I visited a firm that rents robotic lawn mowers by the season to holiday parks, schools and housing estates. With its franchisees it wants 4,000 new units a year. Its crews carry them between sites every week, grab them anywhere and put them down hard.

What they need from the mower:

- It keeps 3,000 m² cut, day and night, passing every spot at least once in two days. Crews change the cutting height between 30 and 60 mm a few times a season.
- It runs 3.5 hours on a charge at an average draw of 70 W.
- It climbs 40% slopes. On rutted ground it keeps driving with one wheel 50 mm above the others.
- It fits their crates, 720 x 520 x 340 mm inside, and weighs no more than 16 kg.
- It takes 150 N on its handle, 130 N lifting under its front edge and 150 N from someone leaning on top.
- It lives outdoors from March to November: IP44. Safety is to IEC 60335-2-107.
- The depot changes blades and tyres with ordinary hand tools.

Boundary wires and charging stations are already in the ground and stay. A station has two sprung contacts 80 mm apart, each 4 mm high and centred 172 mm above the ground, on arms 80 mm long. It gives 29.4 V and up to 2.5 A.

They will pay a price that leaves us a works cost of €450 a unit.

We are plastics moulders with a hand assembly line. Our presses are single-shot, and we have no plastic welding. Motors, cells and bearings we buy.

---

**What the lawn asks**

- **Slope.** I allow 14.5 kg and rolling drag of 8% of the weight. At 40% (21.8°) that is 14.5 × 9.81 × (0.371 + 0.08 × 0.928) = 63 N.
- **Rut.** A caster 50 mm up on a 350 mm track twists the ground by 8.2°.
- **Area.** Driving at about 33 m/min with a 250 mm cut sweeps 490 m²/h, or 1,700 m² a charge. Recharging 10 Ah at 2.5 A takes a little over 4 h, so three rounds a day sweep about 5,100 m². In two days every spot is covered 3.4 times on average. If the passes fall at random, e^−3.4 = 3% of the lawn is still missed, about 100 m². If turns and trips to the station take a tenth of the running time, it is e^−3.06 = 5%, about 140 m².
- **Handling.** Of the three forces named, the worst for the structure is 130 N up at the front edge while somebody holds the tail.

**Two boxes, one blade**

| Choice | Option | Outcome |
|---|---|---|
| Body | One rigid box | In the rut one wheel lifts, possibly a driven one |
| | One box, tilting caster beam | All wheels touch, but the blade follows the rear wheels: 11 mm tip error |
| | **Two boxes with a roll joint** | The blade follows the casters, which are nearer: 7 mm |
| Cutter | Two small blades | A second motor, driver and seal, against the cost aim |
| | **One 250 mm blade** | One motor, direct drive |
| Height | Tilt the whole deck | 30 mm at the blade needs 9°, so the cut varies by 39 mm across the blade |
| | Motor-driven lift | Motor, driver and sensor for a few uses a season |
| | **Hand screw** | The blade stays level |

The tip errors take the ground as twisting evenly from the rear axle to the casters' contact, 304 mm ahead. The blade axis is at 190 mm.

The casters stand close behind the nose. Their rollers sweep 92.4 mm about stems that stand 231.1 mm from the blade axis, and the blade shield has a 135 mm radius. That leaves 3.7 mm, so a larger blade would need a longer mower.

**Driving the rear wheels**

The wheels are 260 mm across. Each needs 63/2 × 0.13 = 4.1 N m on the slope. A bought 24 V planetary gearmotor gives 5 N m rated, 8 peak, at 40 rpm. One wheel alone would need 8.2 N m, so the mower can't climb on a single wheel.

The 12 mm shaft runs in two 6001 bearings. A wheel load of 100 N acts 42 mm from the inner bearing, and the bearings are 8 mm apart: 100 × 42/8 = 525 N on the outer one, against a static rating near 2,400 N. At the hub the shaft has a flat and an M6 hole. Taken as an 11 mm round with that hole, it sees 34 MPa at 8 N m.

A two-shot wheel is out, and a bonded tyre couldn't be changed. The tyre's bead is therefore clamped between disc and rim by eight screws. One central bolt holds the wheel.

**The roll joint**

A hollow 25 mm stainless pin turns in two polymer bushes. Rubber buffers stop it at 10° each way, which is 61 mm across the casters. The 20 mm bore passes the blade and deck cables with their plugs on.

With 130 N at the nose, the pin bends at its shoulder with 130 × 382 = 50 N m. On a 24.95/20 mm tube that is 56 MPa. The housing's lower screws feel it more: 130 × 391/(2 × 32.5) = 780 N each, in moulded bosses. That joint needs a pull test.

**Blade and cutting height**

A 120 W brushless motor turns the blade at 3,000 rpm, with a tip speed of 39 m/s. It stands in a die-cast aluminium cup that takes its heat down into the blade's draught. The cup slides in a drum on the deck, and a rib keeps it from turning, so its cable isn't wrung. At the highest cut the cup's top is 217 mm above ground, which leaves room for cover and hood in the 340 mm crate.

A Tr12 x 3 screw moves the cup from 25 to 65 mm in 13.3 turns. With its lead angle of 5.2° it holds without a lock while thread friction stays above 0.088. Greased bronze on steel gives about 0.1, so a run with the blade turning must show that the height doesn't creep; otherwise the knob needs a detent.

**Bumping, stopping, docking**

At full speed the mower brings ½ × 14.5 × 0.54² = 2.1 J. The floating bumper's two springs rise from 19 to 130 N over 24 mm and take 1.8 J. The braking wheels take the rest.

The stop button works two Hall switches. Both must conduct to hold in the relay that feeds all three motors, so a broken lead also stops the mower. A key cuts the control supply. The caster stems drop 6 mm when the nose is lifted, and that opens the lift switches. A lift by the handle at the tail leaves the casters loaded, and the tilt sensor must allow a slope's 21.8°, at which the rear wheels hang 304 × 0.371 = 113 mm up with the blade turning. The rear wheels need lift switches too, to stop the blade; how their mounts give way to work them has to be worked out, and may cost a seal.

Two steel studs stand on the deck cover, under the hood's nose, for the station's contacts. At 13 mm tall they would lose the contacts once the mower stands 4.5 mm low. At 21 mm they reach the hood's edge, 8 mm above the arms. Over a plain bumper the arms would clear by little over 1 mm, and a mower that stands high on tufts would catch them. Two notches in the bumper's top, 30 mm wide and down to the deck cover's level, leave them 7 mm.

At the notches the bumper's front wall is still 45 mm high and 3 mm thick. If the guides at its ends took the whole 130 N lift, it would bend there with 65 × 103 = 6.7 N m, which is 7 MPa in that wall alone. Twist is left out, so the lift test must cover it.

**Materials and processes at 4,000 a year**

| Pieces | Material | Process, and what it asks |
|---|---|---|
| Rear tub, front deck, deck cover | PP-GF30 | Moulded; 3 mm walls, draft, slides for the side pads of tub and deck |
| Hood, rear cover, bumper, stop button, height knob | ASA | Moulded; hood painted |
| Keypad lid; stop plunger | PC; acetal | Moulded |
| Mudguards, side guards, blade shield, hub caps | PP | Moulded; these take the knocks |
| Wheel discs and rims, battery clamp, board holder | PP-GF30 | Moulded |
| Bearing carriers, roller shells | PBT-GF30 | Moulded, seats bored; hardly swells when wet |
| Pivot housing, height drum | PA6-GF30 | Moulded; housing bored in line |
| Motor cup | Aluminium A380 | Die-cast, bored, tapped, painted |
| Blade | Stainless 420 | Laser-cut, hardened, ground |
| Blade hub | Aluminium 6061 | Turned |
| Pivot pin, caster stems, charging studs | Stainless 303 | Turned |
| Wheel hubs | Sintered stainless | Pressed; straight hexagon |
| Caster forks, guard straps | Steel DC01 | Progressive die, zinc plated |
| Tyres, roller tyres, cable bush | EPDM | Moulded |
| Gaskets, wiper ring | EPDM | Die cut |
| Rim seals; battery pad | EPDM sponge | Moulded; die cut |
| Keypad film | PET | Die cut |
| Springs | Stainless 304 | Coiled |
| Three circuit boards | FR4 | Etched, reflowed |

The main bought parts are the motors, battery, bearings, shaft seals, bushes, Hall switches, coils, lead screw, key switch, display and screws.

**Keeping water out, leading cables**

Without welding, both boxes close with screws on a 5 mm sponge cord squeezed by a third. Screws that pass through a sealed wall carry bonded seals, and the charging studs sit on O-rings. The main board stands behind the battery. Two cables run from it through the roll joint, and a slit rubber bush grips them in the pin. The blade cable ends in a slack loop over the cup, for the height travel.

**Assembly and service**

1. Fit both wheel drives and the pivot housing to the tub.
2. Build the deck: pin, casters, sensors, drum, cutter, cover, bumper.
3. Push the pin into its housing; fit circlip and cable bush.
4. Fit board, battery, rear cover and mudguards.
5. Fit hood, knob, side guards and wheels; test stop, lift and bump.

The blade comes off with four M5 screws from below. A drive tyre needs the cap, one bolt and eight screws; a roller tyre, its axle bolt and four screws. The rear cover has ten screws, and the joint's circlip lies inside that box, so parting the two boxes is slow.

**Check against the brief**

The model below still lacks the rear lift switches and the 3 Ah cells. Both hold up its release, and so do the costing and the heights still to be measured at the stations.

| Target | Verdict |
|---|---|
| 3,000 m² in two days | Not met on a wandering path: 10,200 m² swept at best, 3 to 5% missed. Guided lanes would need costly position sensing. Question to the buyer: will 95% in two days and 99.8% in four do? |
| Cut 30 to 60 mm | Met: 25 to 65 |
| 3.5 h at 70 W | Not met over a season: 25.9 V × 10 Ah/70 W = 3.7 h when new, but some 800 charges will cost the pack more than the 5% to spare. It needs cells of 3 Ah instead of 2.5; the average draw is to be tested |
| 40% slope | Torque met, 4.1 of 5 N m. Grip isn't shown: the drive wheels need friction above 0.4 even if they carried all the weight. Their share has to be worked out, then grip tested on wet grass |
| 50 mm rut | Met: 61 mm at the casters, 71 at the drive wheels |
| Crate | Met: 646 x 464 x 303 mm in 720 x 520 x 340 |
| 16 kg | Not shown: 14.5 kg is an estimate, only 9% under. Add up the pieces' masses, then weigh the first mower |
| 150 N on the handle | To be tested; 26 MPa where the seal groove leaves 2.2 mm over 116 mm, side lips ignored |
| 130 N at the front edge | To be tested; the housing screws are the weak spot |
| 150 N on top | To be tested |
| Grabbed anywhere, put down hard | Not shown: 2,400 × 8/42 = 457 N on one wheel, 3.2 times the mower's weight, brings its outer bearing to the static rating. The shock of a hard landing must be measured; if it is higher, the bearings must stand further apart. Lifts by hood, mudguards and side guards are to be tested |
| IP44, IEC 60335-2-107 | Safety not met: a lift by the handle doesn't yet stop the blade. IP44 and the rest of the standard are to be tested |
| Blade and tyres by hand tools | Met: hex keys, a cross-head screwdriver and a 10 mm spanner |
| Station contacts | Not met on all ground. On level ground they fit: studs 80 mm apart, full width from 163 to 182.5 mm. They also fit where the nose stands up to 7 mm high (170 − 163) or 8 mm low (182 − 174). Beyond that the arms catch the bumper or the hood's edge. Heights measured at the stations must show whether this is enough or the hood's edge has to rise, and the arms' width must be checked against the notches |
| Single-shot presses, no plastic welding | Met: no piece is two-shot or welded |
| €450 | Not costed: parts, moulds and assembly time must be priced at 4,000 a year before release. Served by the hand-set height and the single direct-driven blade |

design.py (build123d, millimetres) builds the pieces and their assembly, and ends with product, the parts list, where each made piece names the folder of its shop programs. Its other words: bodies: what moves as one, the first standing still; joins: how the copies of a body hold; joints: a tree, each at 0 in the pose drawn; holds_by: the pair that keeps a setting, or hand, or load; lifted: off the floor for this move; stops: copies that meet at the end of a range; couples: gears, screws, belts and cables; rolls: how it runs on the floor; springs: their two ends; cables: drawn only; order: each copy with the way it comes from, and how far; show: about six seconds of the product at work; along: threaded on before the wire is fixed; yearly: how many are made in a year; spec: the ratings, loads, sizes and flows of such a product; drives: what moves each axis; tools: tool points with their payload; unit: two parts of one bought reducer or screw. Part 1 of 3:

FILE: design.py
"""Robotic lawn mower with a jointed body: x forward, y left, z up, origin on the ground under the rear axle."""
import functools
import math

from build123d import *


WALL = 3
SIDES = (-1, 1)  # right, left
PILOT, CLEAR, BOSS = 3.3, 4.5, 9  # ST4.2 thread-forming screws
SMALL_PILOT, SMALL_CLEAR, SMALL_BOSS = 2.3, 3.2, 6.5  # ST2.9 thread-forming screws
RIM_W, RIM_T, LUG_OUT, LUG_H = 7, 5.5, 11.5, 14  # sealed rims of both boxes
LUG_SLOT, LIP_GAP = (6.6, 5.2), 1  # slots for the covers' screws and play round their lips take up the mouldings' scatter
CORD, GROOVE_W, GROOVE_D = 5, 5, 3.3  # sponge cord, squeezed by a third
O_RING, O_RING_SEAT, SEAL_RING_T = 1.5, 1.15, 1  # face O-rings, and bonded seals under screw heads
GASKET_T, GASKET_GAP, PAD_PILOT = 1.5, 1.2, 9.6
PRESS, GLUE = 0.08, 0.1  # on the diameter of a pressed and of a glued seat

# Drive wheels; z of a wheel's piece points outward from the tyre's middle
WHEEL_R, WHEEL_Y, TYRE_W = 130, 204, 56
AXLE_Z = WHEEL_R
LUGS, LUG_DEPTH = 22, 5.5
BEAD_R, BEAD_Z, BEAD_T, BEAD_SQUEEZE = 84, 17, 6, 0.6
RING_Z, RING_SCREW_R, RING_SCREWS, RING_PHASE = 20.5, 90, 8, 38
CAP_D, CAP_Z = 43, 20
CAP_SEAT, CATCH, CATCH_Z, CATCH_AT = CAP_D / 2 + 0.6, 0.5, 3.5, (0, 3, 30)  # three catches over the cap's bead
DISC_FLOOR = (-2, 1.5)
HUB_AF, HUB_L, HUB_CHAMFER, HUB_LAND = 24, 16, 0.35, 0.15
BOLT_SLEEVE = (6.2, 10, 4)  # takes the wheel bolt's force past the disc to the shaft's end
SHAFT_D, SHAFT_FLAT = 12, 11

# Wheel drives
PAD_Y, CARRIER_PITCH, CARRIER_T = 156, 56, 4
GEARBOX_D, GEARBOX_L, MOTOR_D, MOTOR_L, GEARBOX_PCD, SPIGOT_H = 52, 56, 42, 56, 44, 2
WHEEL_BEARING = (12, 28, 8)  # 6001
SEAL_D, SEAL_W, CARRIER_L = 22, 7, 28

# Rear body
TUB_FLOOR, TUB_RIM, TUB_REAR, TUB_FRONT, TUB_Y = 84, 195, -128, 86, 147
TUB_PLAN = [(TUB_REAR, TUB_Y, 22), (60, TUB_Y, 22), (TUB_FRONT, 126, 22)]
TUB_SIDE = [(-150, 220), (-150, 104), (-112, TUB_FLOOR, 30), (42, TUB_FLOOR, 30), (76, 102, 20), (110, 102), (110, 220)]
TUB_LUGS = [(TUB_REAR - LUG_OUT, 70, 180), (-85, TUB_Y + LUG_OUT, 90), (50, TUB_Y + LUG_OUT, 90), (TUB_FRONT + LUG_OUT, 92, 0)]  # x, y, heading
CORNER_LUG, CORNER_Z = (93, 132, 30), 216  # these two screws stand on tall bosses
GRIP_X, GRIP_W, GRIP_LIP, GRIP_T = -156, 116, 172, 3.6  # the carrying grip behind the tub
COVER_SIDE = [(-145, 180), (-145, 204), (-92, 256, 70), (-4, 284, 190), (110, 264), (110, 180)]
COVER_CENTRE, COVER_STEP = [(-160, 72), (24, 72, 40), (100, 142)], 1.6  # the raised panel, whose edges run down the front corners
COVER_INSET, COVER_EDGE = WALL + LIP_GAP, 12
CROWN_X, CROWN_Z = 9, 279 - COVER_STEP
CONSOLE_X, CONSOLE_L, CONSOLE_W, CONSOLE_Z = -85, 50, 124, 230
KEY_X, KEY_YS, DISPLAY_X, DISPLAY = -99, (-36, -12, 12, 36), -77, (20, 60, 12.5)
KEY_H, KEY_GAP, KEY_HOLE, FILM_T = 13, 0.2, 14, 0.15
PANEL_BOARD, PANEL_PITCH, PANEL_Z = (52, 116), (38, 104), CONSOLE_Z - KEY_GAP - KEY_H
HINGE_X, HINGE_Z, KNUCKLE_D, KNUCKLE_Y, KNUCKLE_W, EAR_W, LID_REAR, LID_Y, LID_OPEN = -52, 273, 7.4, 42, 8, 4.4, -115, 68, 193.5  # open, the lid lies on the cover
STOP_X, STOP_L, STOP_W, STOP_FLOOR, STOP_TOP, STOP_TILT, STOP_TRAVEL = 39, 56, 96, 256, 280, 6, 6
KNUCKLE_BORE, EAR_BORE, EAR_OUT = 2.98, 3.3, KNUCKLE_Y + 0.3 + EAR_W
STOP_GUIDE, STOP_TUBE, STOP_STEM, STOP_PLAY = (217, 267), 18.4, 13.3, 0.3  # acetal in a guide 50 long: it slides wherever the button is hit
STOP_SEAT, STOP_PEG, STOP_PEG_Z, STOP_WASHER = STOP_TOP - 6, (8.4, 7.4, 2.5), 260, (14.7, 22, 1.5)
STOP_MAGNET_Y, STOP_MAGNET_Z = 28, 235.5  # 16 mT at each switch; pressed, they let go after 3.3 mm
LOCK_X, LOCK_Y, LOCK_Z, NICHE_X, NICHE_Y = -66, 110, 232, -40, 86  # the key switch, in a step of the left rear corner
LOCK_HOLE, LOCK_NOTCH, LOCK_TURN, LOCK_NUT = 22.3, (3.2, 12.95), 90, (-2, -7)  # the 22 mm panel hole of IEC 60947-5-1
CONSOLE_DRAIN, STOP_DRAIN, BREATHER, BREATHER_HOLE = 24, 8, (55, -30), 8
PROBE_YS = (84, 102)
MUDGUARD_R, MUDGUARD_YS, MUDGUARD_TIP, MUDGUARD_TAIL, MUDGUARD_LIP = 140, (165, 231), 82, 158, 7
BATTERY, BATTERY_X, BATTERY_Z = (104, 72, 110), -30, 92
CLAMP_X, CLAMP_Y, CLAMP_Z = -54, 53, 101
BATTERY_PAD, PAD_X, CLAMP_TOP = (50, 24, 3), -48, BATTERY_Z + BATTERY[2] + 2  # the pad is squeezed to 2
BOARD_T = 1.6
MAIN_BOARD, MAIN_X, MAIN_Z, MAIN_PITCH = (210, 88), -111, 154, (100, 78)
MAIN_PLUGS = {"battery": (-60, 28), "panel": (-84, 28), "deck": (-82, 4), "right wheel": (-76, -28), "left wheel": (76, -28), "blade": (58, 27), "blade sensors": (74, 30),
              "key": (49, 39), "right stop": (88, 39), "left stop": (88, 31), "rain": (88, 23)}
FOOT_X, FOOT_Y, FOOT_Z = -103, 114, 104

# Body joint
PIVOT_Z, ROLL = 130, 10
PIVOT_PAD, PIVOT_PITCH, HOUSING_ENDS, HOUSING_D = 94, (68, 28), (56, 101), 35
PIVOT_BUSH = (25, 28, 16.5, 35, 1.5)  # bore, outside, length, flange, its thickness
PIN_D, PIN_BORE, PIN_FLANGE_D, PIN_PCD, PIN_END, DECK_PAD, PIN_SPIGOT = 24.95, 20, 48, 37, 49, 110, 24  # the bore passes the cables' plugs, 18 across at most
PIN_GROOVE = (22.9, 51.6, 52.9)  # DIN 471, 24 x 1.2; it leaves the housing room to swell
PIN_TAIL, PIN_LEAD_ANGLE = 23.9, 20  # the O-ring clears the tail and its groove, and is then led on to the journal, ISO 3601-2
BUFFER_Y, BUFFER_D, BUFFER_L = 72, 20, 12
BLADE_CABLE, LINK_CABLE, CABLE_GRIP, BORE_Y, BUSH_SLIT = 6, 5, 0.4, 4.2, 1  # the two cables that pass through the pin
PIVOT_BEND, DECK_BEND, LOOP, LINK_Y = 26, 123, (144, 48, 228), -68  # where they turn behind and ahead of the joint, and pass the cutting unit

# Front deck
DECK_RIM, WING_Z, KEEL_Z, DECK_REAR, DECK_Y, WING_X, WING_Y, DECK_DRAFT = 160, 128, 102, 112, 166, 362, 197, 0.6
DECK_PLAN = [(DECK_REAR, 84, 15), (152, DECK_Y, 20), (283, DECK_Y, 15), (312, WING_Y, 18), (WING_X, WING_Y, 18), (WING_X, 96, 10), (424, 96, 16), (454, 34, 110)]
KEEL_PLAN = [(80, 86), (412, 86, 16), (441, 32, 110)]
DECK_LUGS = [(DECK_REAR - LUG_OUT, 73, 180), (215, DECK_Y + LUG_OUT, 90), (328, WING_Y + LUG_OUT, 90), (WING_X + LUG_OUT, 108, 0)]
NOSE_POST = (421, 18)
CHEEK_X, CHEEK_Y, CHEEK_R, CHEEK_ANGLE, CHEEK_END, CHEEK_GROOVE = 342, WING_Y + RIM_W + LIP_GAP + WALL, 27, 53, 167, 187  # its end and its groove lie at these y
BUFFER_Z = PIVOT_Z + (DECK_RIM - LUG_H - PIVOT_Z - BUFFER_D / 2 - BUFFER_Y * math.sin(math.radians(ROLL))) / math.cos(math.radians(ROLL))
DOME, DOME_Z, TURRET_Z, SKIRT_Z = (144, 182, 50), 258, 184, 134
STUD_X, STUD_Y, STUD_D, STUD_H = 423, 40, 16, 21  # full width up to the hood's edge
SENSOR_BOARD, SENSOR_X, SENSOR_Z, SENSOR_PITCH = (50, 90), 340, 114, (40, 80)
SENSOR_PLUGS = {"link": (-17, 0), "charge": (-3, 0), "bump": (20, 22), "lift": (-7, 39), "coil": (8, 39)}  # bump, lift and coil on both sides
COIL_X, COIL_Y, COIL_D, COIL_L, COIL_LUG, COIL_SEAT = 374, 64, 14, 30, -13, 10
HALL_PITCH, HALL_REACH, HALL_DROP = 16, 10, 7  # every switch conducts at rest, at about 15 mT, and lets go as its magnet leaves
MAGNET_D, MAGNET_H, MAGNET_PRESS = 8, 3, 0.2  # in acetal it is pressed by more than a moulded seat scatters
GUARD_X, GUARD_L, GUARD_Y, GUARD_LOW, GUARD_TOP, ARCH_PITCH, ARCH_R, ARCH_Z = 193, 116, 215, 50, 122, 33, 13, 65
GUARD_PITCH, GUARD_DECK_Y, GUARD_HOOD_Y = 56, 150, 205
GUARD_PILOT_DEPTH = 22.5  # in the hood's bosses, whose floor is the sill's painted skin

# Bumper
BUMPER_PLAN = [(378, 168), (427, 149, 14), (562, 0, 205)]
BUMPER_END, BUMPER_ZS, BUMPER_TOP_W = 396, (117, 169.5), 28
ARM_NOTCH = 30  # the station's arms pass through two notches in the bumper's top
CHIN_PLAN, CHIN_Z = [(370, 97), (438, 94, 16), (468, 34, 110)], 75
# It floats: a shelf in the chin runs under the keel and round a pin, skids run on the deck cover and two sleeves in slots, so that either end gives alone
BUMP, GUIDE_Y, GUIDE_Z, SPRING_SEAT = 24, 128, 142, 422
GUIDE_D, GUIDE_L, GUIDE_POST, GUIDE_SLOT = 8, 60, 12, (18, 8.4, 4.1)
CHANNEL_W, CHANNEL_BAY, CHANNEL_END, CHANNEL_TOP = 14, (322, 28), WING_X - 3.5, 149  # under the wings, for the guide screws and their driver
KEEL_PIN_X, KEEL_PIN_D, SHELF_Z, SHELF_T, SHELF_RIBS, SKID_X, SKID_YS = 404, 10, KEEL_Z - 0.4, 3.8, (8, 34), 434, (60, 76)
BUMP_MAGNET, BUMP_HALL_X, BUMP_BOSS = (401, 55, 97.9), 395.5, 5.5  # a switch lets go after 5 mm, or 8 at the bumper's end

# Cutting unit; z of the cup's pieces counts from the blade's underside
BLADE_X, CUT, CUT_LOW, CUT_HIGH = 190, 41, 25, 65
BLADE_D, BLADE_T, BLADE_TIP, BLADE_WAIST, BEVEL, EDGE_FROM = 250, 2, 8, 27, 20, 68
BLADE_PCD, BLADE_PILOT, BLADE_HUB_D, BLADE_HUB_ZS, SET_SCREW_Z = 26, 12, 38, (6, 18, 23), 13
BLADE_MOTOR_D, BLADE_MOTOR_L, BLADE_MOTOR_PCD, BLADE_SHAFT = 63, 70, 48, 10
CUP_R, CUP_FLOOR, CUP_TOP, CUP_FLANGE_R, CUP_FLANGE_T, CUP_SCREW_R, CUP_PLAY = 48, 27, 147, 52, 5, 41, 0.3
SPLINE_W, SPLINE_R, SPLINE_FROM, TICK_STEP = 6, 51, 86, 5  # the rib that keeps the cup from turning; the ticks are read at the collar's edge
DRUM_FOOT, DRUM_TOP, DRUM_FLANGE_R, DRUM_SCREW_R, DRUM_PEG, DRUM_PEG_ANGLES = 106.6, CUT_LOW + CUP_TOP, 71, 66, 5, (30, 270)
DRUM_PEG_HOLE, DRUM_PEG_SLOT, DRUM_CLEAR = 5.2, 6.4, 5  # one peg stands in a hole, the other in a slot that points at it
COLLAR_Z = CUT_HIGH + CUP_FLOOR
LEAD_Y, LEAD_D, LEAD, JOURNAL_D, LEAD_ZS, LEAD_FLAT = 64, 12, 3, 8, (146, 156.6, 245, 294), 7  # Tr12 x 3 locks itself; its foot, the ends of its thread and its top
LEAD_NUT, LEAD_NUT_PCD, THRUST_WASHER = (18, 16, 32, 4), 25, (8.4, 16, 1.6)  # body, its length, flange, its thickness
GLAND_ZS, GLAND_SEAT = (247, DOME_Z), (11.3, 2.8)  # for an O-ring 8 x 2
KNOB, KNOB_ZS, WELL_D, WELL_Z = (44, 16, 7.5), (280, 296.5), 62, 277.5
SHIELD_R, SHIELD_HOLE, SHIELD_RIM, SHIELD_SKIRT, SHIELD_TEETH, COMB_Z = 135, 70, 13, 4, 48, -4  # the comb reaches 4 below the cut

# Casters; their pieces stand about the stem
CASTER_X, CASTER_Y, TRAIL, ROLLER_R, ROLLER_W, DROP = 341, 175, 37, 55, 28, 6
FORK_T, FORK_GAP, FORK_TOP, FORK_XS, STRAP_SCREW = 3, 34, 117, (-17, 13), 16
FORK_LEG = [(FORK_XS[1], 76, 48), (-22, 44, 14), (-62, 44, 8), (-62, 64, 12), (FORK_XS[0], 86, 26)]
STRAP_T, STRAP_H, STRAP_XS, STRAP_BEND, STRAP_CLEAR = 2, 16, (-70, 46), 8, 3.4
CASTER_BUSH = (12, 14, 12, 20, 1)
STEM_D, STEM_COLLAR, STEM_TOP, CASTER_BOSS = 11.95, 120, 163, (121, 150)
STEM_GROOVE = (9, CASTER_BOSS[1] + 1 + DROP, 1.15)  # DIN 6799, size 9
ROLLER_BEARING, ROLLER_SPACER = (8, 22, 7), (6.2, 12, 2.9)  # 608; bore, collar and its thickness of the spacers that stick in it
ROLLER_RIM, ROLLER_SCREW_R, ROLLER_PHASE = 44, 29, 116

# Hood: its left half, as rows from the rear to the nose. Each row gives the blend across it, then
# hem, sill edge, sill foot, shoulder, shelf, foot of the dome, crown of the dome and ridge.
HOOD_ROWS = [
    (0, [(103, 118, 100), (104, 117, 120), (104, 116, 128), (105, 110, 230), (106, 106, 240), (106, 98, 250), (106, 70, 272), (106, 0, 274)]),
    (8, [(103, 156, 100), (104, 155, 120), (104, 154, 128), (106, 150, 238), (107, 141, 246), (107, 127, 253), (107, 94, 282), (107, 0, 284)]),
    (5, [(133, 204, 100), (134, 203, 128), (129, 191, 137), (118, 168, 254), (114, 157, 260), (110, 140, 265), (108, 103, 293), (108, 0, 295)]),
    (8, [(137, 222, 100), (138, 219, 141), (138, 202, 149), (129, 184, 266), (124, 169, 270), (119, 152, 274), (110, 112, 302), (109, 0, 304)]),
    (30, [(180, 222, 100), (190, 219, 141), (184, 202, 149), (200, 183, 255), (198, 163, 259), (195, 143, 261), (190, 103, 303), (185, 0, 306)]),
    (7, [(216, 222, 100), (244, 219, 141), (227, 202, 149), (269, 181, 241), (265, 155, 245), (260, 125, 249), (245, 91, 292), (238, 0, 297)]),
    (7, [(229, 230, 100), (257, 228, 141), (262, 227, 149), (298, 217, 214), (290, 162, 233), (288, 112, 242), (280, 78, 277), (272, 0, 283)]),
    (14, [(300, 230, 100), (306, 228, 141), (308, 227, 149), (320, 215, 223), (322, 146, 225), (320, 97, 235), (314, 66, 258), (308, 0, 264)]),
    (10, [(352, 229, 100), (352, 227, 141), (352, 226, 149), (354, 213, 217), (360, 128, 219), (352, 76, 227), (348, 48, 240), (346, 0, 243)]),
    (8, [(372, 221, 100), (372, 219, 141), (372, 218, 149), (372, 207, 206), (384, 116, 212), (387, 92, 218), (389, 36, 219), (390, 0, 219)]),
    (10, [(383, 217, 100), (383, 215, 141), (383, 214, 149), (382, 203, 199), (400, 117, 200), (408, 98, 210), (422, 42, 211), (425, 0, 211)]),
    (5, [(395, 212, 100), (395, 210, 141), (395, 209, 149), (393, 199, 193), (415, 120, 192), (422, 101, 200), (439, 44, 198), (442, 0, 198)]),
    (6, [(400, 196, 100), (400, 195, 130), (400, 194, 138), (399, 184, 162), (418, 120, 162), (424, 101, 162), (441, 44, 162), (444, 0, 162)]),
    (0, [(404, 172, 100), (404, 171, 116), (404, 170, 124), (404, 160, 138), (404, 120, 138), (404, 101, 138), (404, 44, 138), (404, 0, 138)]),
]
HOOD_BLENDS = (10, 10, 20, 24, 10, 0)  # along the lines from sill edge to crown
DOME_ROWS, DOME_BLEND = range(4, 10), 36  # crown and ridge sweep through these rows in one curve
HOOD_EDGE = [(50, 50), (500, 50), (500, 179), (364, 187, 6), (341, GUARD_TOP, 9), (50, GUARD_TOP)]
HOOD_PORTAL = [(213, 90), (212, 134, 5), (197, 142, 8), (182, 228, 20)]  # the rear wall's opening
VENTS, VENT_X, VENT_Z, VENT_PITCH, VENT_W, VENT_L, VENT_STEP, VENT_ANGLE = 6, 168, 164, 10.3, 4.4, 78, 2, 61
POCKET_X, POCKET_Y, POCKET_Z, POCKET_D = 326, 172, 216, 23


def both(half):
    """A symmetric list of corners from its left half."""
    return [(x, -y, *r) for x, y, *r in half if y] + half[::-1]


def twin(spots):
    return [(x, side * y, *(side * a for a in rest)) for x, y, *rest in spots for side in SIDES]


def oblong(length, width, radius=0, x=0, y=0):
    return [(x + a * length / 2, y + b * width / 2, radius) for a, b in ((-1, -1), (1, -1), (1, 1), (-1, 1))]


def polar(radius, count, start=0):
    return [(radius * math.cos(a), radius * math.sin(a)) for a in (math.radians(start + 360 * k / count) for k in range(count))]


def outline(corners, grow=0):
    """The face inside corners (x, y, radius), with every side moved out by grow."""
    if sum(a[0] * b[1] - a[1] * b[0] for a, b in zip(corners, corners[1:] + corners[:1])) < 0:
        corners = corners[::-1]
    points, turns = [Vector(*c[:2]) for c in corners], []
    for k, corner in enumerate(corners):
        u, v = (points[k] - points[k - 1]).normalized(), (points[(k + 1) % len(points)] - points[k]).normalized()
        half = math.atan2(u.cross(v).Z, u.dot(v)) / 2
        at = points[k] + Vector(u.Y + v.Y, -u.X - v.X) * (grow / (1 + u.dot(v)))
        radius = max(corner[2] + (grow if half > 0 else -grow), 0.5) if corner[2:] and corner[2] else 0
        reach = radius * math.tan(abs(half))
        turns.append((at - u * reach, at + (v - u).normalized() * radius * (1 / math.cos(half) - 1), at + v * reach) if radius else (at,))
    edges = [Edge.make_line(turns[k - 1][-1], turn[0]) for k, turn in enumerate(turns)] + [Edge.make_three_point_arc(*turn) for turn in turns if turn[1:]]
    face = Face(Wire(edges))
    return face if face.normal_at().Z > 0 else -face


def prism(corners, z0, z1, draft=0, grow=0):
    """The outline at z0, extruded to z1; it narrows by draft degrees on the way."""
    solid = Solid.extrude(Pos(0, 0, z0) * outline(corners, grow), (0, 0, z1 - z0))
    walls = [f for f in solid.faces() if abs(f.normal_at().Z) < 0.5]
    return solid.draft(walls, Plane(origin=(0, 0, z0), z_dir=(0, 0, z1 - z0)), draft) if draft else solid


def across(corners, y0=-300, y1=300, grow=0):
    """A side view (x, z, radius) extruded from y0 to y1."""
    return Plane.XZ * prism(corners, -y1, -y0, grow=grow)


def lengthwise(corners, x0, x1, grow=0, draft=0):
    """A front view (y, z, radius) extruded from x0 to x1."""
    return Plane.YZ * prism(corners, x0, x1, draft, grow)


def turned(corners):
    """A section (radius, z, corner radius) revolved about Z."""
    return Solid.revolve(Plane.XZ * outline(corners), 360, Axis.Z)


def peg(d, root, tip, draft=0):
    """A round from z = root to z = tip, d across at its tip."""
    return turned([(0, root), (d / 2 + abs(tip - root) * math.tan(math.radians(draft)), root), (d / 2, tip), (0, tip)])


def deep_pilot(mouth, floor):
    """A screw's pilot hole that is long enough to need draft."""
    return peg(PILOT - 0.3, mouth, floor, 0.55)


def socket(d, mouth, floor, lead=0.4):
    """A round seat with a lead-in at its mouth."""
    return turned([(0, mouth), (d / 2 + lead, mouth), (d / 2, mouth + math.copysign(lead, floor - mouth)), (d / 2, floor), (0, floor)])


def ring(inner, outer, z0, z1):
    return turned([(inner / 2, z0), (outer / 2, z0), (outer / 2, z1), (inner / 2, z1)])


def rib(x0, x1, root, tip, thick=2.2):
    """A drafted rib along X."""
    return prism(oblong(x1 - x0, thick, x=(x0 + x1) / 2), root, tip, 0.5)


def softened(solid, radius, way):
    """Rounds the edges where the skin that looks up (way = 1) or down (-1) meets the walls."""
    skin = [f for f in solid.faces() if way * f.normal_at().Z > 0.15]
    return solid.fillet(radius, [e for f in skin for e in f.edges() if sum(e in g.edges() for g in skin) == 1 and any(e in g.edges() for g in solid.faces() if abs(g.normal_at().Z) < 0.15)])


def common(first, second):
    return (first & second).solids()[0]


def lug_places(lugs, z):
    return [Location((x, y, z), (0, 0, heading)) for x, y, heading in twin(lugs)]


def sealed_rim(plan, top, lugs):
    """A box's rim with the groove for its seal and the bosses for its cover's screws."""
    with BuildPart() as rim:
        add(prism(both(plan), top, top - RIM_T, 1, RIM_W))
        with Locations(*lug_places(lugs, top)):
            add(peg(BOSS, 0, -LUG_H, 1))
            add(prism(oblong(LUG_OUT - 5.5, BOSS - 1, x=-(LUG_OUT - 5.5) / 2), 0, -RIM_T, 1))
            add(rib(-LUG_OUT - 1.5, -3, -4, -LUG_H + 1))
            add(peg(PILOT, 0, -LUG_H + 1.5), mode=Mode.SUBTRACT)
        add(prism(both(plan), top, top - GROOVE_D, 1, GROOVE_W) - prism(both(plan), top, top - GROOVE_D, -1), mode=Mode.SUBTRACT)
    return rim.part


def cover_flange(plan, z, lugs):
    with BuildPart() as flange:
        add(prism(both(plan), z, z + WALL, 1, RIM_W))
        with Locations(*lug_places(lugs, z)):
            add(prism([(-7, -5.5), (6, -5.5, 4), (6, 5.5, 4), (-7, 5.5)], 0, WALL, 1))
            add(prism(oblong(*LUG_SLOT, 2.5), 0, WALL), mode=Mode.SUBTRACT)
    return flange.part


def cord_seal(plan):
    with BuildPart() as seal:
        path = outline(both(plan), GROOVE_W / 2).outer_wire()
        with BuildSketch(Plane(origin=path @ 0, z_dir=path % 0)):
            Circle(CORD / 2)
        sweep(path=path)
    return seal.part


def flat_ring(inner, outer, thick):
    with BuildPart() as part:
        with BuildSketch():
            Circle(outer / 2)
            Circle(inner / 2, mode=Mode.SUBTRACT)
        extrude(amount=thick)
    return part.part


def bare_board(size, holes):
    with BuildPart() as board:
        with BuildSketch():
            RectangleRounded(*size, 2)
            with Locations(*holes):
                Circle(SMALL_CLEAR / 2, mode=Mode.SUBTRACT)
        extrude(amount=BOARD_T)
    return board.part


def corners_of(pitch):
    return [c[:2] for c in oblong(*pitch)]


def hall_mount(drop=HALL_DROP):
    """Two bosses under a ceiling at z = 0 for a Hall switch, whose head lies toward +X."""
    with BuildPart() as mount:
        with GridLocations(0, HALL_PITCH, 1, 2):
            add(peg(SMALL_BOSS, 1, -drop, 1))
            add(peg(SMALL_PILOT, -drop, 0), mode=Mode.SUBTRACT)
    return mount.part


def cable_fork(d, root):
    """A slotted rib that grips a cable, which runs along X at the height of the body joint."""
    half, top = (d - CABLE_GRIP) / 2, PIVOT_Z + d
    with BuildPart() as fork:
        add(prism(oblong(2.6, d + 11), root, top, 0.5))
        add(lengthwise([(-half, PIVOT_Z - d / 2, half - 0.2), (half, PIVOT_Z - d / 2, half - 0.2), (half + 0.1, top), (-half - 0.1, top)], -2, 2), mode=Mode.SUBTRACT)
    return fork.part


# Places that several pieces share
WHEEL_AT = [Plane(origin=(0, side * WHEEL_Y, AXLE_Z), x_dir=(1, 0, 0), z_dir=(0, side, 0)).location for side in SIDES]
DRIVE_AT = [Plane(origin=(0, side * PAD_Y, AXLE_Z), x_dir=(1, 0, 0), z_dir=(0, side, 0)).location for side in SIDES]
PIVOT_AT = Plane(origin=(0, 0, PIVOT_Z), x_dir=(0, 1, 0), z_dir=(1, 0, 0)).location  # z counts as x does
GUIDE_AT = [PIVOT_AT * Pos(side * GUIDE_Y, GUIDE_Z - PIVOT_Z) for side in SIDES]
BUFFER_AT = [PIVOT_AT * Pos(side * BUFFER_Y, BUFFER_Z - PIVOT_Z, PIVOT_PAD) for side in SIDES]
HINGE_AT = [Plane(origin=(HINGE_X, 0, HINGE_Z), z_dir=(0, side, 0)).location for side in SIDES]
MAIN_AT = Plane(origin=(MAIN_X, 0, MAIN_Z), x_dir=(0, 1, 0), z_dir=(1, 0, 0)).location
MAIN_HOLES = [(a * MAIN_PITCH[0], b * MAIN_PITCH[1] / 2) for a in (-1, 0, 1) for b in SIDES]
LIFT_HALLS = [Pos(CASTER_X - HALL_REACH, side * CASTER_Y, TURRET_Z - WALL) for side in SIDES]
BUMP_HALLS = [Pos(BUMP_HALL_X, side * BUMP_MAGNET[1], KEEL_Z + WALL) * Rot(180, 0, 0) for side in SIDES]
STOP_HALLS = [Pos(STOP_X - HALL_REACH, side * STOP_MAGNET_Y, STOP_FLOOR - WALL) for side in SIDES]
LOCK_AT = Pos(LOCK_X, LOCK_Y, LOCK_Z) * Rot(0, 0, -90)
DRUM_PEGS = [polar(DRUM_SCREW_R, 1, angle)[0] for angle in DRUM_PEG_ANGLES]
GUARD_DECK = twin([(GUARD_X + side * GUARD_PITCH / 2, GUARD_DECK_Y) for side in SIDES])
GUARD_HOOD = twin([(GUARD_X + side * GUARD_PITCH / 2, GUARD_HOOD_Y) for side in SIDES])
TURRET_PLANS = [oblong(40, 34, 8, CASTER_X - 4, side * CASTER_Y) for side in SIDES]
DECK_INSIDE = DECK_REAR + WALL  # the rear wall's inner face at the rim
SLOPE = math.tan(math.radians(DECK_DRAFT))
WASHER_X = CHANNEL_END - (GUIDE_Z + 6 - WING_Z) * SLOPE
POST_TIP, STOP_ARM = WING_X + BUMP, STOP_GUIDE[0] - STOP_WASHER[2]


# ---------------------------------------------------------------- hood
def eased(before, corner, after, blend):
    reach = min(blend, 0.45 * (before - corner).length, 0.45 * (after - corner).length)
    return corner + (before - corner).normalized() * reach, corner, corner + (after - corner).normalized() * reach


@functools.cache
def hood_body(inset):
    """The hood as a solid, lofted from row to row, inset under its skin."""
    rows = []
    for _, row in HOOD_ROWS:
        row = [Vector(p) for p in row]
        half = [row[0], *(p for *corner, blend in zip(row, row[1:], row[2:], HOOD_BLENDS) for p in (eased(*corner, blend) if blend else corner[1:2]))]
        rows.append([*half, row[-1], *(Vector(p.X, -p.Y, p.Z) for p in half[::-1])])

    def arch(points, ways, end=None):
        poles = []
        for k, (p, way) in enumerate(zip(points, ways)):
            sides = [(b - a).normalized() for a, b in zip(points[max(k - 1, 0):k + 1], points[max(k, 1):k + 2])]
            over = sum(sides, Vector()) / len(sides)
            q = p + way.cross(over).normalized() * (inset / over.length)
            z = q.Z if len(sides) == 2 else p.Z
            poles.append(Vector(end(z) if end else q.X, q.Y, z))
        last = len(poles) - 2
        return Wire([Edge.make_bspline(poles, [0, 0, *range(last + 1), last, last], 2), Edge.make_line(poles[-1], poles[0])])

    ways = [[(q - p).normalized() for p, q in zip(a, b)] for a, b in zip(rows, rows[1:])]
    rear, low, high = rows[0][0], rows[0][0].Z, HOOD_ROWS[0][1][-1]
    strips = [[arch(rows[0], ways[0], lambda z: rear.X + inset + (z - low) * (high[0] - rear.X) / (high[2] - low))]]
    for k in range(1, len(rows) - 1):
        blends = [DOME_BLEND if k in DOME_ROWS and abs(n - len(rows[k]) // 2) < 2 else HOOD_ROWS[k][0] for n in range(len(rows[k]))]
        a, c, b = zip(*(eased(*corner) for corner in zip(*rows[k - 1:k + 2], blends)))
        middle = [(p + q * 2 + r) / 4 for p, q, r in zip(a, c, b)]
        bend = [arch(a, ways[k - 1]), arch(middle, [u + v for u, v in zip(ways[k - 1], ways[k])]), arch(b, ways[k])]
        strips[-1].append(bend[0])
        strips += [bend, [bend[2]]]
    strips[-1].append(arch(rows[-1], ways[-1], lambda z: rows[-1][0].X - inset))
    faces = [f for strip in strips for f in Shell.make_loft(strip).faces()]
    return Solid(Shell([*faces, Face(strips[0][0]), Face(strips[-1][-1])])).fix()


def hood_portal(grow=0):
    return lengthwise([(-y, *rest) for y, *rest in HOOD_PORTAL] + HOOD_PORTAL[::-1], 40, 142, grow)


def hood_vents():
    with BuildSketch(Plane.XZ) as slots:
        for k in range(VENTS):
            length = VENT_L - k * VENT_STEP
            with Locations(Pos(VENT_X + k * VENT_PITCH, VENT_Z) * Rot(0, 0, VENT_ANGLE) * Pos(length / 2, 0)):
                SlotOverall(length + 2, VENT_W)
    return slots.sketch


def knob_well(grow=0):
    """The section of the well for the height knob; it drains round the screw."""
    r, floor = WELL_D / 2 + grow, WELL_Z - grow
    return [(0, floor), (r, floor, 4 + grow), (r + 2, WELL_Z + 36), (0, WELL_Z + 36)]


def make_hood():
    with BuildPart() as pads:
        with Locations(*twin([(POCKET_X, POCKET_Y)])):
            add(peg(POCKET_D + 2 * WALL, POCKET_Z + 20, POCKET_Z - WALL, 3))
        with Locations(*GUARD_HOOD):
            add(peg(BOSS, 152, GUARD_TOP - 2, 1))
        with Locations((BLADE_X, LEAD_Y)):
            add(turned(knob_well(WALL)))
    with BuildPart() as hood:
        add(hood_body(0))
        add(hood_body(WALL) - pads.part, mode=Mode.SUBTRACT)
        add([across(HOOD_EDGE), hood_portal()], mode=Mode.SUBTRACT)
        extrude(hood_vents(), amount=210, both=True, mode=Mode.SUBTRACT)
        with Locations(*twin([(POCKET_X, POCKET_Y)])):
            add(turned([(0, POCKET_Z - 5), (CLEAR / 2, POCKET_Z - 5), (CLEAR / 2, POCKET_Z), (POCKET_D / 2, POCKET_Z, 1.5), (POCKET_D / 2 + 1, POCKET_Z + 20), (0, POCKET_Z + 20)]), mode=Mode.SUBTRACT)
        with Locations(*GUARD_HOOD):
            add(deep_pilot(GUARD_TOP - 2, GUARD_TOP + GUARD_PILOT_DEPTH), mode=Mode.SUBTRACT)
        with Locations((BLADE_X, LEAD_Y)):
            add([turned(knob_well()), peg(JOURNAL_D + 6, WELL_Z - WALL, WELL_Z)], mode=Mode.SUBTRACT)
    return hood.part


# ---------------------------------------------------------------- rear body
@functools.cache
def tub_body(inset):
    return softened(common(prism(both(TUB_PLAN), TUB_RIM, 70, 1, -inset), across(TUB_SIDE, grow=-inset)), 6 - inset, -1)


def port(hole, depth, screws):
    """Collar and screw bosses on a wall that lies depth behind the flange at z = 0."""
    with BuildPart() as pad:
        add(peg(hole + 6, -depth - 2, -GASKET_GAP, 1))
        with Locations(*screws):
            add(peg(BOSS, -depth - 2, 0, 1))
    return pad.part


def carrying_grip():
    """A ledge with a lip that four fingers hook under."""
    with BuildPart() as grip:
        add(prism(both([(GRIP_X, GRIP_W / 2, 12), (TUB_REAR + 2, GRIP_W / 2)]), TUB_RIM, GRIP_LIP, 1))
        add(prism(both([(GRIP_X, GRIP_W / 2, 12), (TUB_REAR + 9, GRIP_W / 2)]), GRIP_LIP, TUB_RIM - GRIP_T, 1, -GRIP_T), mode=Mode.SUBTRACT)
        fillet([e for e in grip.edges().group_by(Axis.Z)[0] if e.center().X < TUB_REAR], 1.2)
        add(prism(both(TUB_PLAN), TUB_RIM, TUB_RIM - RIM_T + 1, grow=RIM_W - 1), mode=Mode.SUBTRACT)
    return grip.part


def make_rear_tub():
    floor, carrier_screws = TUB_FLOOR + WALL, corners_of((CARRIER_PITCH, CARRIER_PITCH))
    with BuildPart() as tub:
        add([tub_body(0), sealed_rim(TUB_PLAN, TUB_RIM, [*TUB_LUGS, CORNER_LUG]), carrying_grip()])
        with Locations(*DRIVE_AT):
            add(port(GEARBOX_D + 1, PAD_Y - TUB_Y + 2, carrier_screws))
        with Locations(PIVOT_AT * Pos(0, 0, PIVOT_PAD)):
            add(port(HOUSING_D + 1, PIVOT_PAD - TUB_FRONT + 2, corners_of(PIVOT_PITCH)))
        with Locations(*BUFFER_AT):
            add(peg(BOSS + 1, TUB_FRONT - PIVOT_PAD - 4, 0, 1))
        add(tub_body(WALL), mode=Mode.SUBTRACT)
        # battery cradle, motor saddles, bosses for the clamp and the board holder
        seat = oblong(*BATTERY[:2], 3, BATTERY_X)
        add(prism(seat, floor - 1, BATTERY_Z + 12, 1, 2.8) - prism(seat, floor - 1, BATTERY_Z + 12, -1, 0.2))
        with Locations(*[(BATTERY_X, y) for y in (-22, 0, 22)]):
            add(rib(-BATTERY[0] / 2 - 1, BATTERY[0] / 2 + 1, floor - 1, BATTERY_Z))
        with Locations(*twin([(0, 60), (0, 88)])):
            add(rib(-24, 24, floor - 1, AXLE_Z - MOTOR_D / 2 - 1))
        gusset = common(across([(36, TUB_FLOOR), (TUB_FRONT, TUB_FLOOR), (TUB_FRONT, 172), (TUB_FRONT - 8, 172)]), tub_body(WALL / 2))
        for side in SIDES:  # behind the body joint's screws
            add(common(gusset, Pos(0, side * PIVOT_PITCH[0] / 2) * rib(30, TUB_FRONT + 4, TUB_FLOOR, 176, 3.2)))
        for x, y, z in ((CLAMP_X, CLAMP_Y, CLAMP_Z), (FOOT_X, FOOT_Y, FOOT_Z)):
            with Locations(*twin([(x, y)])):
                add(peg(BOSS, floor - 1, z, 1))
                add(peg(PILOT, z, floor + 0.5), mode=Mode.SUBTRACT)
        with Locations(*DRIVE_AT):
            add(peg(GEARBOX_D + 1, 0, -18, 1), mode=Mode.SUBTRACT)
            with Locations(*carrier_screws):
                add(peg(PILOT, 0, -PAD_PILOT), mode=Mode.SUBTRACT)
        with Locations(PIVOT_AT * Pos(0, 0, PIVOT_PAD)):
            add(peg(HOUSING_D + 1, 0, -14, 1), mode=Mode.SUBTRACT)
            with Locations(*corners_of(PIVOT_PITCH)):
                add(peg(PILOT, 0, -PAD_PILOT), mode=Mode.SUBTRACT)
        with Locations(*BUFFER_AT):
            add(peg(PILOT, 0, -PAD_PILOT), mode=Mode.SUBTRACT)
    return tub.part


def make_rear_seal():
    return cord_seal(TUB_PLAN)


def cover_shell(inset):
    return softened(common(prism(both(TUB_PLAN), TUB_RIM - WALL, 300, 1.5, -COVER_INSET - inset), across(COVER_SIDE, grow=-inset)), COVER_EDGE - inset, 1)


@functools.cache
def cover_body(inset):
    """Its sides lie a step under the centre panel and the foot."""
    raised = prism(both(COVER_CENTRE), TUB_RIM - 2 * WALL, 300, 1, -inset) + prism(oblong(400, 400), TUB_RIM - 2 * WALL, TUB_RIM + WALL - inset)
    return cover_shell(inset + COVER_STEP) + common(cover_shell(inset), raised)


def cover_wells(grow):
    """The keypad's recess, which drains to the rear under the lid's edge, the stop button's well, which drains to the front, and the key switch's niche."""
    console = [oblong(CONSOLE_L, CONSOLE_W, 5, CONSOLE_X), oblong(30, CONSOLE_DRAIN, 0, CONSOLE_X - CONSOLE_L / 2)]
    well = [oblong(STOP_L + 1, STOP_W + 1, 14.5, STOP_X), oblong(44, STOP_DRAIN, 0, STOP_X + STOP_L / 2)]
    niche = [[(-160, NICHE_Y), (NICHE_X, NICHE_Y, 16), (NICHE_X, 160), (-160, 160)]]
    return [prism(plan, floor - grow, 300, draft, grow) for plans, floor, draft in ((console, CONSOLE_Z, -1.5), (well, STOP_FLOOR, -1), (niche, LOCK_Z, -3)) for plan in plans]


def stop_stem(play=0):
    return peg(STOP_STEM + play, STOP_ARM, STOP_SEAT - 0.5, 0.55)


def make_rear_cover():
    r = KNUCKLE_D / 2
    with BuildPart() as cover:
        add([cover_body(0), cover_flange(TUB_PLAN, TUB_RIM, TUB_LUGS)])
        with Locations(*[(HINGE_X, side * (EAR_OUT - EAR_W / 2), HINGE_Z) for side in SIDES]):
            add(common(across([(-r - 0.2, -7), (r + 0.2, -7), (r, r, r - 0.2), (-r, r, r - 0.2)]), rib(-10, 10, -7, r + 1, EAR_W)))
        with Locations(*lug_places([CORNER_LUG], TUB_RIM)):
            add([peg(BOSS + 1, 0, CORNER_Z - TUB_RIM, 1), rib(-LUG_OUT - COVER_INSET - WALL, -3, 0, CORNER_Z - TUB_RIM - 2, 2.6)])
            add(peg(LUG_SLOT[1], 0, CORNER_Z - TUB_RIM, 0.55), mode=Mode.SUBTRACT)
        add(cover_body(WALL) - cover_wells(WALL), mode=Mode.SUBTRACT)
        add(cover_wells(0), mode=Mode.SUBTRACT)
        with Locations(*HINGE_AT):
            add(peg(EAR_BORE, KNUCKLE_Y, EAR_OUT + 1), mode=Mode.SUBTRACT)
        with Locations(*[(CONSOLE_X + x, y) for x, y in corners_of(PANEL_PITCH)]):
            add(peg(SMALL_BOSS, CONSOLE_Z - 2, PANEL_Z, 1))
            add(peg(SMALL_PILOT, PANEL_Z, CONSOLE_Z - WALL), mode=Mode.SUBTRACT)
        with Locations(*[(KEY_X, y) for y in KEY_YS]):
            add(peg(KEY_HOLE, CONSOLE_Z - 4, CONSOLE_Z + 1), mode=Mode.SUBTRACT)
        add(prism(oblong(*DISPLAY[:2], 0, DISPLAY_X), CONSOLE_Z - 4, CONSOLE_Z + 1, grow=0.5), mode=Mode.SUBTRACT)
        with Locations((STOP_X, 0)):
            add([peg(STOP_TUBE, STOP_FLOOR - 1, end, 0.55) for end in STOP_GUIDE])
            add([stop_stem(STOP_PLAY), socket(STOP_STEM + 1, STOP_GUIDE[0], STOP_GUIDE[0] + 1, 0.7)], mode=Mode.SUBTRACT)
        with Locations(BREATHER):
            add(peg(BREATHER_HOLE, STOP_FLOOR - WALL, STOP_FLOOR), mode=Mode.SUBTRACT)
        with Locations(*STOP_HALLS):
            add(hall_mount())
        with Locations(LOCK_AT):
            add([peg(LOCK_HOLE, -WALL, 0), prism(oblong(LOCK_NOTCH[0], LOCK_NOTCH[1], 0, 0, LOCK_NOTCH[1] / 2), -WALL, 0)], mode=Mode.SUBTRACT)
        with Locations(*[(CROWN_X, y, CROWN_Z) for y in PROBE_YS]):
            add(turned([(CLEAR / 2, -4), (5, -4), (5.5, -1.5), (5, 0.4), (CLEAR / 2, 0.4)]))
            add(peg(CLEAR, -5, 1), mode=Mode.SUBTRACT)
    return cover.part


def make_lid():
    r = KNUCKLE_D / 2
    with BuildPart() as lid:
        add(across(COVER_SIDE, grow=WALL) - across(COVER_SIDE))
        add(prism(both([(HINGE_X - r - 1, LID_Y, 4), (LID_REAR, LID_Y, 10)]), 225, 290, 0.6), mode=Mode.INTERSECT)
        with Locations(*[(HINGE_X, side * (KNUCKLE_Y - KNUCKLE_W / 2), HINGE_Z) for side in SIDES]):
            add(across([(-7, -r - 0.6), (0, -r), (r, -r, r - 0.1), (r, r, r - 0.1), (-2.6, r, r), (-7, -r + 0.4)], -KNUCKLE_W / 2, KNUCKLE_W / 2))
        with Locations(*HINGE_AT):
            add(peg(KNUCKLE_BORE, KNUCKLE_Y + 1, KNUCKLE_Y - KNUCKLE_W), mode=Mode.SUBTRACT)  # ISO 8746 grooved pin
    return lid.part


def make_keypad_film():
    with BuildPart() as film:
        with BuildSketch():
            RectangleRounded(CONSOLE_L - 1, CONSOLE_W - 1, 4.5)
        extrude(amount=FILM_T)
    return film.part


def button_body(inset):
    drop = STOP_L * math.tan(math.radians(STOP_TILT))
    top = across([(-STOP_L, 240), (STOP_L, 240), (STOP_L, STOP_TOP - drop), (-STOP_L, STOP_TOP + drop)], grow=-inset)
    return softened(common(prism(oblong(STOP_L, STOP_W, 14), STOP_FLOOR + STOP_TRAVEL, 300, 1, -inset), top), 5 - inset, 1)


def button_peg(grow=0):
    """It clocks the button on its plunger."""
    return prism(oblong(*STOP_PEG), STOP_PEG_Z, STOP_TOP - 1.5, -0.55, grow)


def make_stop_button():
    with BuildPart() as button:
        with PolarLocations(0, 4):
            add(rib(3, 13, STOP_TOP + 2, STOP_SEAT, 1.6))  # the spring's seat
        add(button_body(1.2), mode=Mode.INTERSECT)
        add([button_body(0) - button_body(2.4), button_peg()])
        add(deep_pilot(STOP_PEG_Z, STOP_TOP - WALL), mode=Mode.SUBTRACT)
    return button.part


def make_stop_plunger():
    """A hollow stem, and a cross-arm that holds a magnet under each of the two Hall switches."""
    foot, web = STOP_ARM - WALL, STOP_PEG_Z - WALL
    with BuildPart() as plunger:
        add(stop_stem())
        chamfer(plunger.edges().sort_by(Axis.Z)[-1], 0.5)
        add([prism(oblong(14, 2 * STOP_MAGNET_Y + 14, 6.5), foot, STOP_ARM, 1), peg(STOP_WASHER[1], foot, STOP_ARM, 1)])
        with Locations(*twin([(0, STOP_MAGNET_Y)])):
            add(peg(MAGNET_D + 4, STOP_ARM - 1, STOP_MAGNET_Z, 0.55))
            add([socket(MAGNET_D - MAGNET_PRESS, STOP_MAGNET_Z, STOP_MAGNET_Z - MAGNET_H, 0.3), peg(MAGNET_D - 1.6, foot, STOP_MAGNET_Z - MAGNET_H, 0.55)], mode=Mode.SUBTRACT)
        add([button_peg(0.1), peg(CLEAR, web, STOP_PEG_Z), peg(BOSS - 0.4, foot, web, 0.55)], mode=Mode.SUBTRACT)
    return plunger.part


def mudguard_side(inset, y0=-300, y1=300):
    """The side view: an arc round the tyre that flattens ahead of the axle."""
    r, flat = MUDGUARD_R - inset, 260 - inset
    arc = Edge.make_circle(r, Plane(origin=(0, AXLE_Z)), 90, 176)
    lead = Edge.make_circle(flat, Plane(origin=(0, AXLE_Z + r - flat)), 64, 90)
    tail, tip, low = arc @ 1, lead @ 0, AXLE_Z - 20
    face = Face(Wire([lead, arc, *Wire.make_polygon([tail, (tail.X, low), (tip.X, low), tip], close=False).edges()]))
    return Solid.extrude(Plane.XZ.offset(-y0) * face, (0, y1 - y0, 0))


def mudguard_body(inset):
    inner, outer = MUDGUARD_YS
    plan = [(-160, inner), (MUDGUARD_TIP, inner, 8), (MUDGUARD_TIP, outer, 36), (-160, outer)]
    return softened(common(prism(plan, MUDGUARD_TAIL, 290, 1, -inset), mudguard_side(inset)), 5 - inset, 1)


def mudguard_relief(grow=0):
    """What is left open for the tyre, under the lips and beside the web."""
    foot, inner = TUB_RIM + WALL, MUDGUARD_YS[0]
    return common(mudguard_side(MUDGUARD_LIP - grow), lengthwise([(100, 120), (300, 120), (300, 300), (inner + 11, 300), (inner + 7, foot), (100, foot)], -200, 200, grow))


def mudguard(side):
    foot, (first, second) = TUB_RIM + WALL, [lug[:2] for lug in TUB_LUGS[1:3]]
    with BuildPart() as guard:
        add(mudguard_body(0))
        add([mudguard_body(2.5), mudguard_relief()], mode=Mode.SUBTRACT)
        add(prism([(first[0] - 10, first[1] - 8, 4), (second[0] + 10, first[1] - 8, 4), (second[0] + 10, MUDGUARD_YS[0] + 2), (first[0] - 10, MUDGUARD_YS[0] + 2)], foot, foot + WALL, 1))
        with Locations(first, second):
            add(peg(CLEAR, foot, foot + WALL), mode=Mode.SUBTRACT)
        if side < 0:
            mirror(about=Plane.XZ, mode=Mode.REPLACE)
    return guard.part


def make_left_mudguard():
    return mudguard(1)


def make_right_mudguard():
    return mudguard(-1)


def clamp_section(grow=0):
    half, top = BATTERY[1] / 2 + 1, CLAMP_TOP
    return lengthwise([(-half - 4, 90), (half + 4, 90), (half, top, 1), (-half, top, 1)], -200, 200, grow)


def make_battery_pad():
    with BuildPart() as pad:
        with BuildSketch():
            RectangleRounded(*BATTERY_PAD[:2], 4)
        extrude(amount=BATTERY_PAD[2])
    return pad.part


def make_battery_clamp():
    top = CLAMP_TOP
    with BuildPart() as clamp:
        add(clamp_section(WALL))
        add(prism(oblong(40, 140, 0, CLAMP_X), CLAMP_Z, top + 10, 1), mode=Mode.INTERSECT)
        add(prism(oblong(36, 2 * CLAMP_Y + 16, 6, CLAMP_X), CLAMP_Z, CLAMP_Z + WALL, 1))
        add(prism([(CLAMP_X, -16), (BATTERY_X + 44, -16, 6), (BATTERY_X + 44, 16, 6), (CLAMP_X, 16)], top, top + WALL, 1))
        with Locations(*twin([(0, 11)])):
            add(rib(CLAMP_X - 14, BATTERY_X + 38, top + 2, top + 7))
        with Locations(*[Pos(CLAMP_X + side * 14, 0) * Rot(0, 0, 90) for side in SIDES]):
            add(rib(-BATTERY[1] / 2 - 2, BATTERY[1] / 2 + 2, top + 2, top + 8))
        add(clamp_section(), mode=Mode.SUBTRACT)
        with Locations(*twin([(CLAMP_X, CLAMP_Y)])):
            add(peg(CLEAR, CLAMP_Z, CLAMP_Z + WALL), mode=Mode.SUBTRACT)
    return clamp.part


def make_board_holder():
    """Stands about the main board's underside."""
    back, low, reach = -8, FOOT_Z - MAIN_Z, FOOT_X - MAIN_X
    with BuildPart() as holder:
        with BuildSketch(Plane.XY.offset(back)):
            add(outline([(-FOOT_Y - 7, low), (FOOT_Y + 7, low), (FOOT_Y + 7, low + 20, 4), (MAIN_BOARD[0] / 2 + 2, 46, 5), (-MAIN_BOARD[0] / 2 - 2, 46, 5), (-FOOT_Y - 7, low + 20, 4)]))
            with GridLocations(MAIN_PITCH[0], 0, 2, 1):
                RectangleRounded(76, 56, 8, mode=Mode.SUBTRACT)
        extrude(amount=2.5)
        with Locations(*[(side * FOOT_Y, low + WALL / 2) for side in SIDES]):
            add(prism(oblong(13, WALL + 0.2), back, reach + 7, 0.5))
        with Locations(*[Pos(x, 0) * Rot(0, 0, 90) for x in (-MAIN_PITCH[0], 0, MAIN_PITCH[0])]):
            add(rib(-MAIN_PITCH[1] / 2, MAIN_PITCH[1] / 2, back + 2, -3, 2))
        with Locations(*MAIN_HOLES):
            add(peg(SMALL_BOSS, back + 2, 0, 1))
            add(peg(SMALL_PILOT, 0, back), mode=Mode.SUBTRACT)
        with Locations(*[Pos(side * FOOT_Y, low, reach) * Rot(-90, 0, 0) for side in SIDES]):
            add(peg(CLEAR, -1, WALL + 1), mode=Mode.SUBTRACT)
    return holder.part


def make_main_board():
    return bare_board(MAIN_BOARD, MAIN_HOLES)


def make_panel_board():
    return bare_board(PANEL_BOARD, corners_of(PANEL_PITCH))


def make_sensor_board():
    return bare_board(SENSOR_BOARD, corners_of(SENSOR_PITCH))


# ---------------------------------------------------------------- wheel drives
def make_bearing_carrier():
    bore, depth = (WHEEL_BEARING[1] - PRESS) / 2, SPIGOT_H + 2 * WHEEL_BEARING[2]
    with BuildPart() as carrier:
        add(prism(oblong(CARRIER_PITCH + 14, CARRIER_PITCH + 14, 7), 0, CARRIER_T, 1))
        add(turned([(0, 1), (bore + 3.6, 1), (bore + 3.2, depth + 2.5, 2), (SEAL_D / 2 + 3.2, depth + 2.5), (SEAL_D / 2 + 3, CARRIER_L), (0, CARRIER_L)]))
        with PolarLocations(0, 4, 45):
            add(rib(bore + 1, 32, CARRIER_T - 1, 13, 2.6))
        add(turned([(0, 0), (bore + 0.5, 0), (bore, 0.5), (bore, depth), (9.5, depth), (9.5, CARRIER_L - SEAL_W), (SEAL_D / 2, CARRIER_L - SEAL_W), (SEAL_D / 2, CARRIER_L - 0.5),
                    (SEAL_D / 2 + 0.3, CARRIER_L), (0, CARRIER_L)]), mode=Mode.SUBTRACT)
        with Locations(*corners_of((CARRIER_PITCH, CARRIER_PITCH)), *polar(GEARBOX_PCD / 2, 4)):
            add(peg(CLEAR, 0, CARRIER_T), mode=Mode.SUBTRACT)
    return carrier.part


def make_motor_gasket():
    return flat_ring(GEARBOX_D + 0.5, GEARBOX_D + 11, GASKET_T)


def hexagon(across_flats, radius=0):
    return [(*p, radius) for p in polar(across_flats / math.sqrt(3), 6)]


def hub_section(inset=0):
    with BuildSketch() as bore:
        Circle(SHAFT_D / 2 + 0.02 + inset)
        with Locations((SHAFT_FLAT - SHAFT_D / 2 + 0.02 + inset, 0)):
            Rectangle(4, SHAFT_D, align=(Align.MIN, Align.CENTER), mode=Mode.SUBTRACT)
    return (outline(hexagon(HUB_AF, 1.5), -inset) - bore.sketch).face()

def make_wheel_hub():
    """Both ends have a lead-in, inside and out, which ends in a land for the punch."""
    with BuildPart() as hub:
        extrude(hub_section(HUB_LAND), amount=HUB_L)
        chamfer([*hub.edges().group_by(Axis.Z)[0], *hub.edges().group_by(Axis.Z)[-1]], HUB_CHAMFER)
        extrude(Pos(0, 0, HUB_CHAMFER) * hub_section(), amount=HUB_L - 2 * HUB_CHAMFER)
    return hub.part


def disc_section():
    (low, high), hole = DISC_FLOOR, BOLT_SLEEVE[1] / 2 + 0.1
    face = [(hole, high), (CAP_SEAT, high), (CAP_SEAT + 0.1, 9.5), (CAP_SEAT + 0.5, 10), (25.2, 10, 1.5), (25.6, 2), (48, 0, 110), (78, -10, 1.5), (81, RING_Z + 1, 1.2), (84, RING_Z + 1), (84.5, RING_Z), (101.1, RING_Z, 1.5)]
    return face + [(101.2, BEAD_Z), (83.6, BEAD_Z), (80.6, -13.6, 4), (47.5, -3, 107), (24, low), (hole, low)]


def catch_window():
    """Under a catch for the hub cap, where the core comes through the floor."""
    return prism(oblong(2.6, 9, 0, CAP_SEAT - 0.7), DISC_FLOOR[0] - 1, CATCH_Z, 1)


def make_wheel_disc():
    low = DISC_FLOOR[0]
    with BuildPart() as disc:
        add(turned(disc_section()))
        add(prism(hexagon(HUB_AF + 7, 4), low + 1, low - HUB_L + 1, 1))
        with PolarLocations(0, 6):
            add(lengthwise([(-1, low + 0.5), (1, low + 0.5), (0.85, low - 10), (-0.85, low - 10)], 14, 80) & turned([(10, low + 0.5), (47, -2), (79, -11.5), (79, -20), (10, -20)]))
        add([prism(hexagon(HUB_AF + 0.1, 1), z, low - HUB_L, -draft) for z, draft in ((low, 0.6), (low - HUB_L + 2.5, 30))], mode=Mode.SUBTRACT)  # the hub's socket and its lead-in
        add(peg(BOLT_SLEEVE[1] + 0.2, low, DISC_FLOOR[1]), mode=Mode.SUBTRACT)
        with PolarLocations(*CATCH_AT):
            add(catch_window(), mode=Mode.SUBTRACT)
            add(across([(CAP_SEAT - CATCH, CATCH_Z), (CAP_SEAT + 1, CATCH_Z), (CAP_SEAT + 1, CATCH_Z + 2.8), (CAP_SEAT + 0.2, CATCH_Z + 2.8), (CAP_SEAT - CATCH, CATCH_Z + 0.6)], -3, 3))
        with PolarLocations(RING_SCREW_R, RING_SCREWS, RING_PHASE):
            add(peg(SMALL_CLEAR, BEAD_Z, RING_Z), mode=Mode.SUBTRACT)
    return disc.part


def make_wheel_rim():
    seat, edge = BEAD_Z - BEAD_T + BEAD_SQUEEZE, -TYRE_W / 2 + 2
    with BuildPart() as rim:
        add(turned([(BEAD_R, seat), (104, seat, 4), (118.4, 2, 4), (119, edge), (116.4, edge), (115.8, 0.5, 1.5), (103, seat - WALL, 1.5), (BEAD_R, seat - WALL)]))
        with PolarLocations(RING_SCREW_R, RING_SCREWS, RING_PHASE):
            add([peg(SMALL_BOSS, seat - 1, BEAD_Z, 1), peg(SMALL_BOSS, seat - 1, 5, 1)])
            add(peg(SMALL_PILOT, BEAD_Z, 5), mode=Mode.SUBTRACT)
    return rim.part


def tread_notch(side, grow=0):
    """A pocket between two lugs, open to that side of the tyre."""
    edge = TYRE_W / 2 + 2
    return lengthwise([(-12, side * edge), (12, side * edge), (6.5, -side * 3, 3), (-6.5, -side * 3, 3)], WHEEL_R - LUG_DEPTH - grow, WHEEL_R + 60 * bool(grow) + 2, grow)


def make_tyre():
    half, bead = TYRE_W / 2, BEAD_Z - BEAD_T
    with BuildPart() as tyre:
        add(turned([(BEAD_R + 0.2, BEAD_Z), (102.5, BEAD_Z, 1.5), (111, half, 3), (127, half, 7), (WHEEL_R, 10, 40), (WHEEL_R, -14, 40), (128.5, -half, 2), (119.2, -half),
                    (118.8, 22.5, 2), (113.5, 22.5, 1.5), (105, bead, 4), (BEAD_R + 0.2, bead)]))
        for side in SIDES:
            with PolarLocations(0, LUGS, 180 / LUGS * (side < 0)):
                add(tread_notch(side), mode=Mode.SUBTRACT)
        with PolarLocations(RING_SCREW_R, RING_SCREWS, RING_PHASE):
            add(peg(7, bead, BEAD_Z), mode=Mode.SUBTRACT)
    return tyre.part


def make_hub_cap():
    r, bead, low = CAP_D / 2, CAP_SEAT - 0.05, DISC_FLOOR[1]
    with BuildPart() as cap:
        add(turned([(0, CAP_Z), (r - 0.3, CAP_Z - 0.6, 2.5), (r, CATCH_Z), (bead, CATCH_Z - 0.5), (bead, low + 1), (r, low), (r - 1.8, low), (r - 2.1, CAP_Z - 2.6, 1), (0, CAP_Z - 2)]))
    return cap.part


# ---------------------------------------------------------------- body joint
def make_pivot_housing():
    (rear, front), bore, r = HOUSING_ENDS, PIVOT_BUSH[1] / 2, HOUSING_D / 2
    plan, face = oblong(PIVOT_PITCH[0] + 16, 46, 8), PIVOT_PAD + 4
    with BuildPart() as housing:
        add(prism(plan, PIVOT_PAD, front - 0.5, 1) - prism(plan, face, front, -1, -2.4))
        with Locations(*twin([(0, 8)])):
            add(rib(-PIVOT_PITCH[0] / 2 - 7, PIVOT_PITCH[0] / 2 + 7, face - 1, front - 0.5))
        add(turned([(0, rear), (r - 0.4, rear), (r, PIVOT_PAD + 1), (r, front), (0, front)]))
        add(turned([(0, rear), (bore + 0.4, rear), (bore, rear + 0.4), (bore, front - 0.4), (bore + 0.4, front), (0, front)]), mode=Mode.SUBTRACT)
        with Locations(*corners_of(PIVOT_PITCH)):
            add(peg(CLEAR, PIVOT_PAD, face), mode=Mode.SUBTRACT)
    return housing.part


def make_pivot_gasket():
    return flat_ring(HOUSING_D + 0.5, HOUSING_D + 10, GASKET_T)
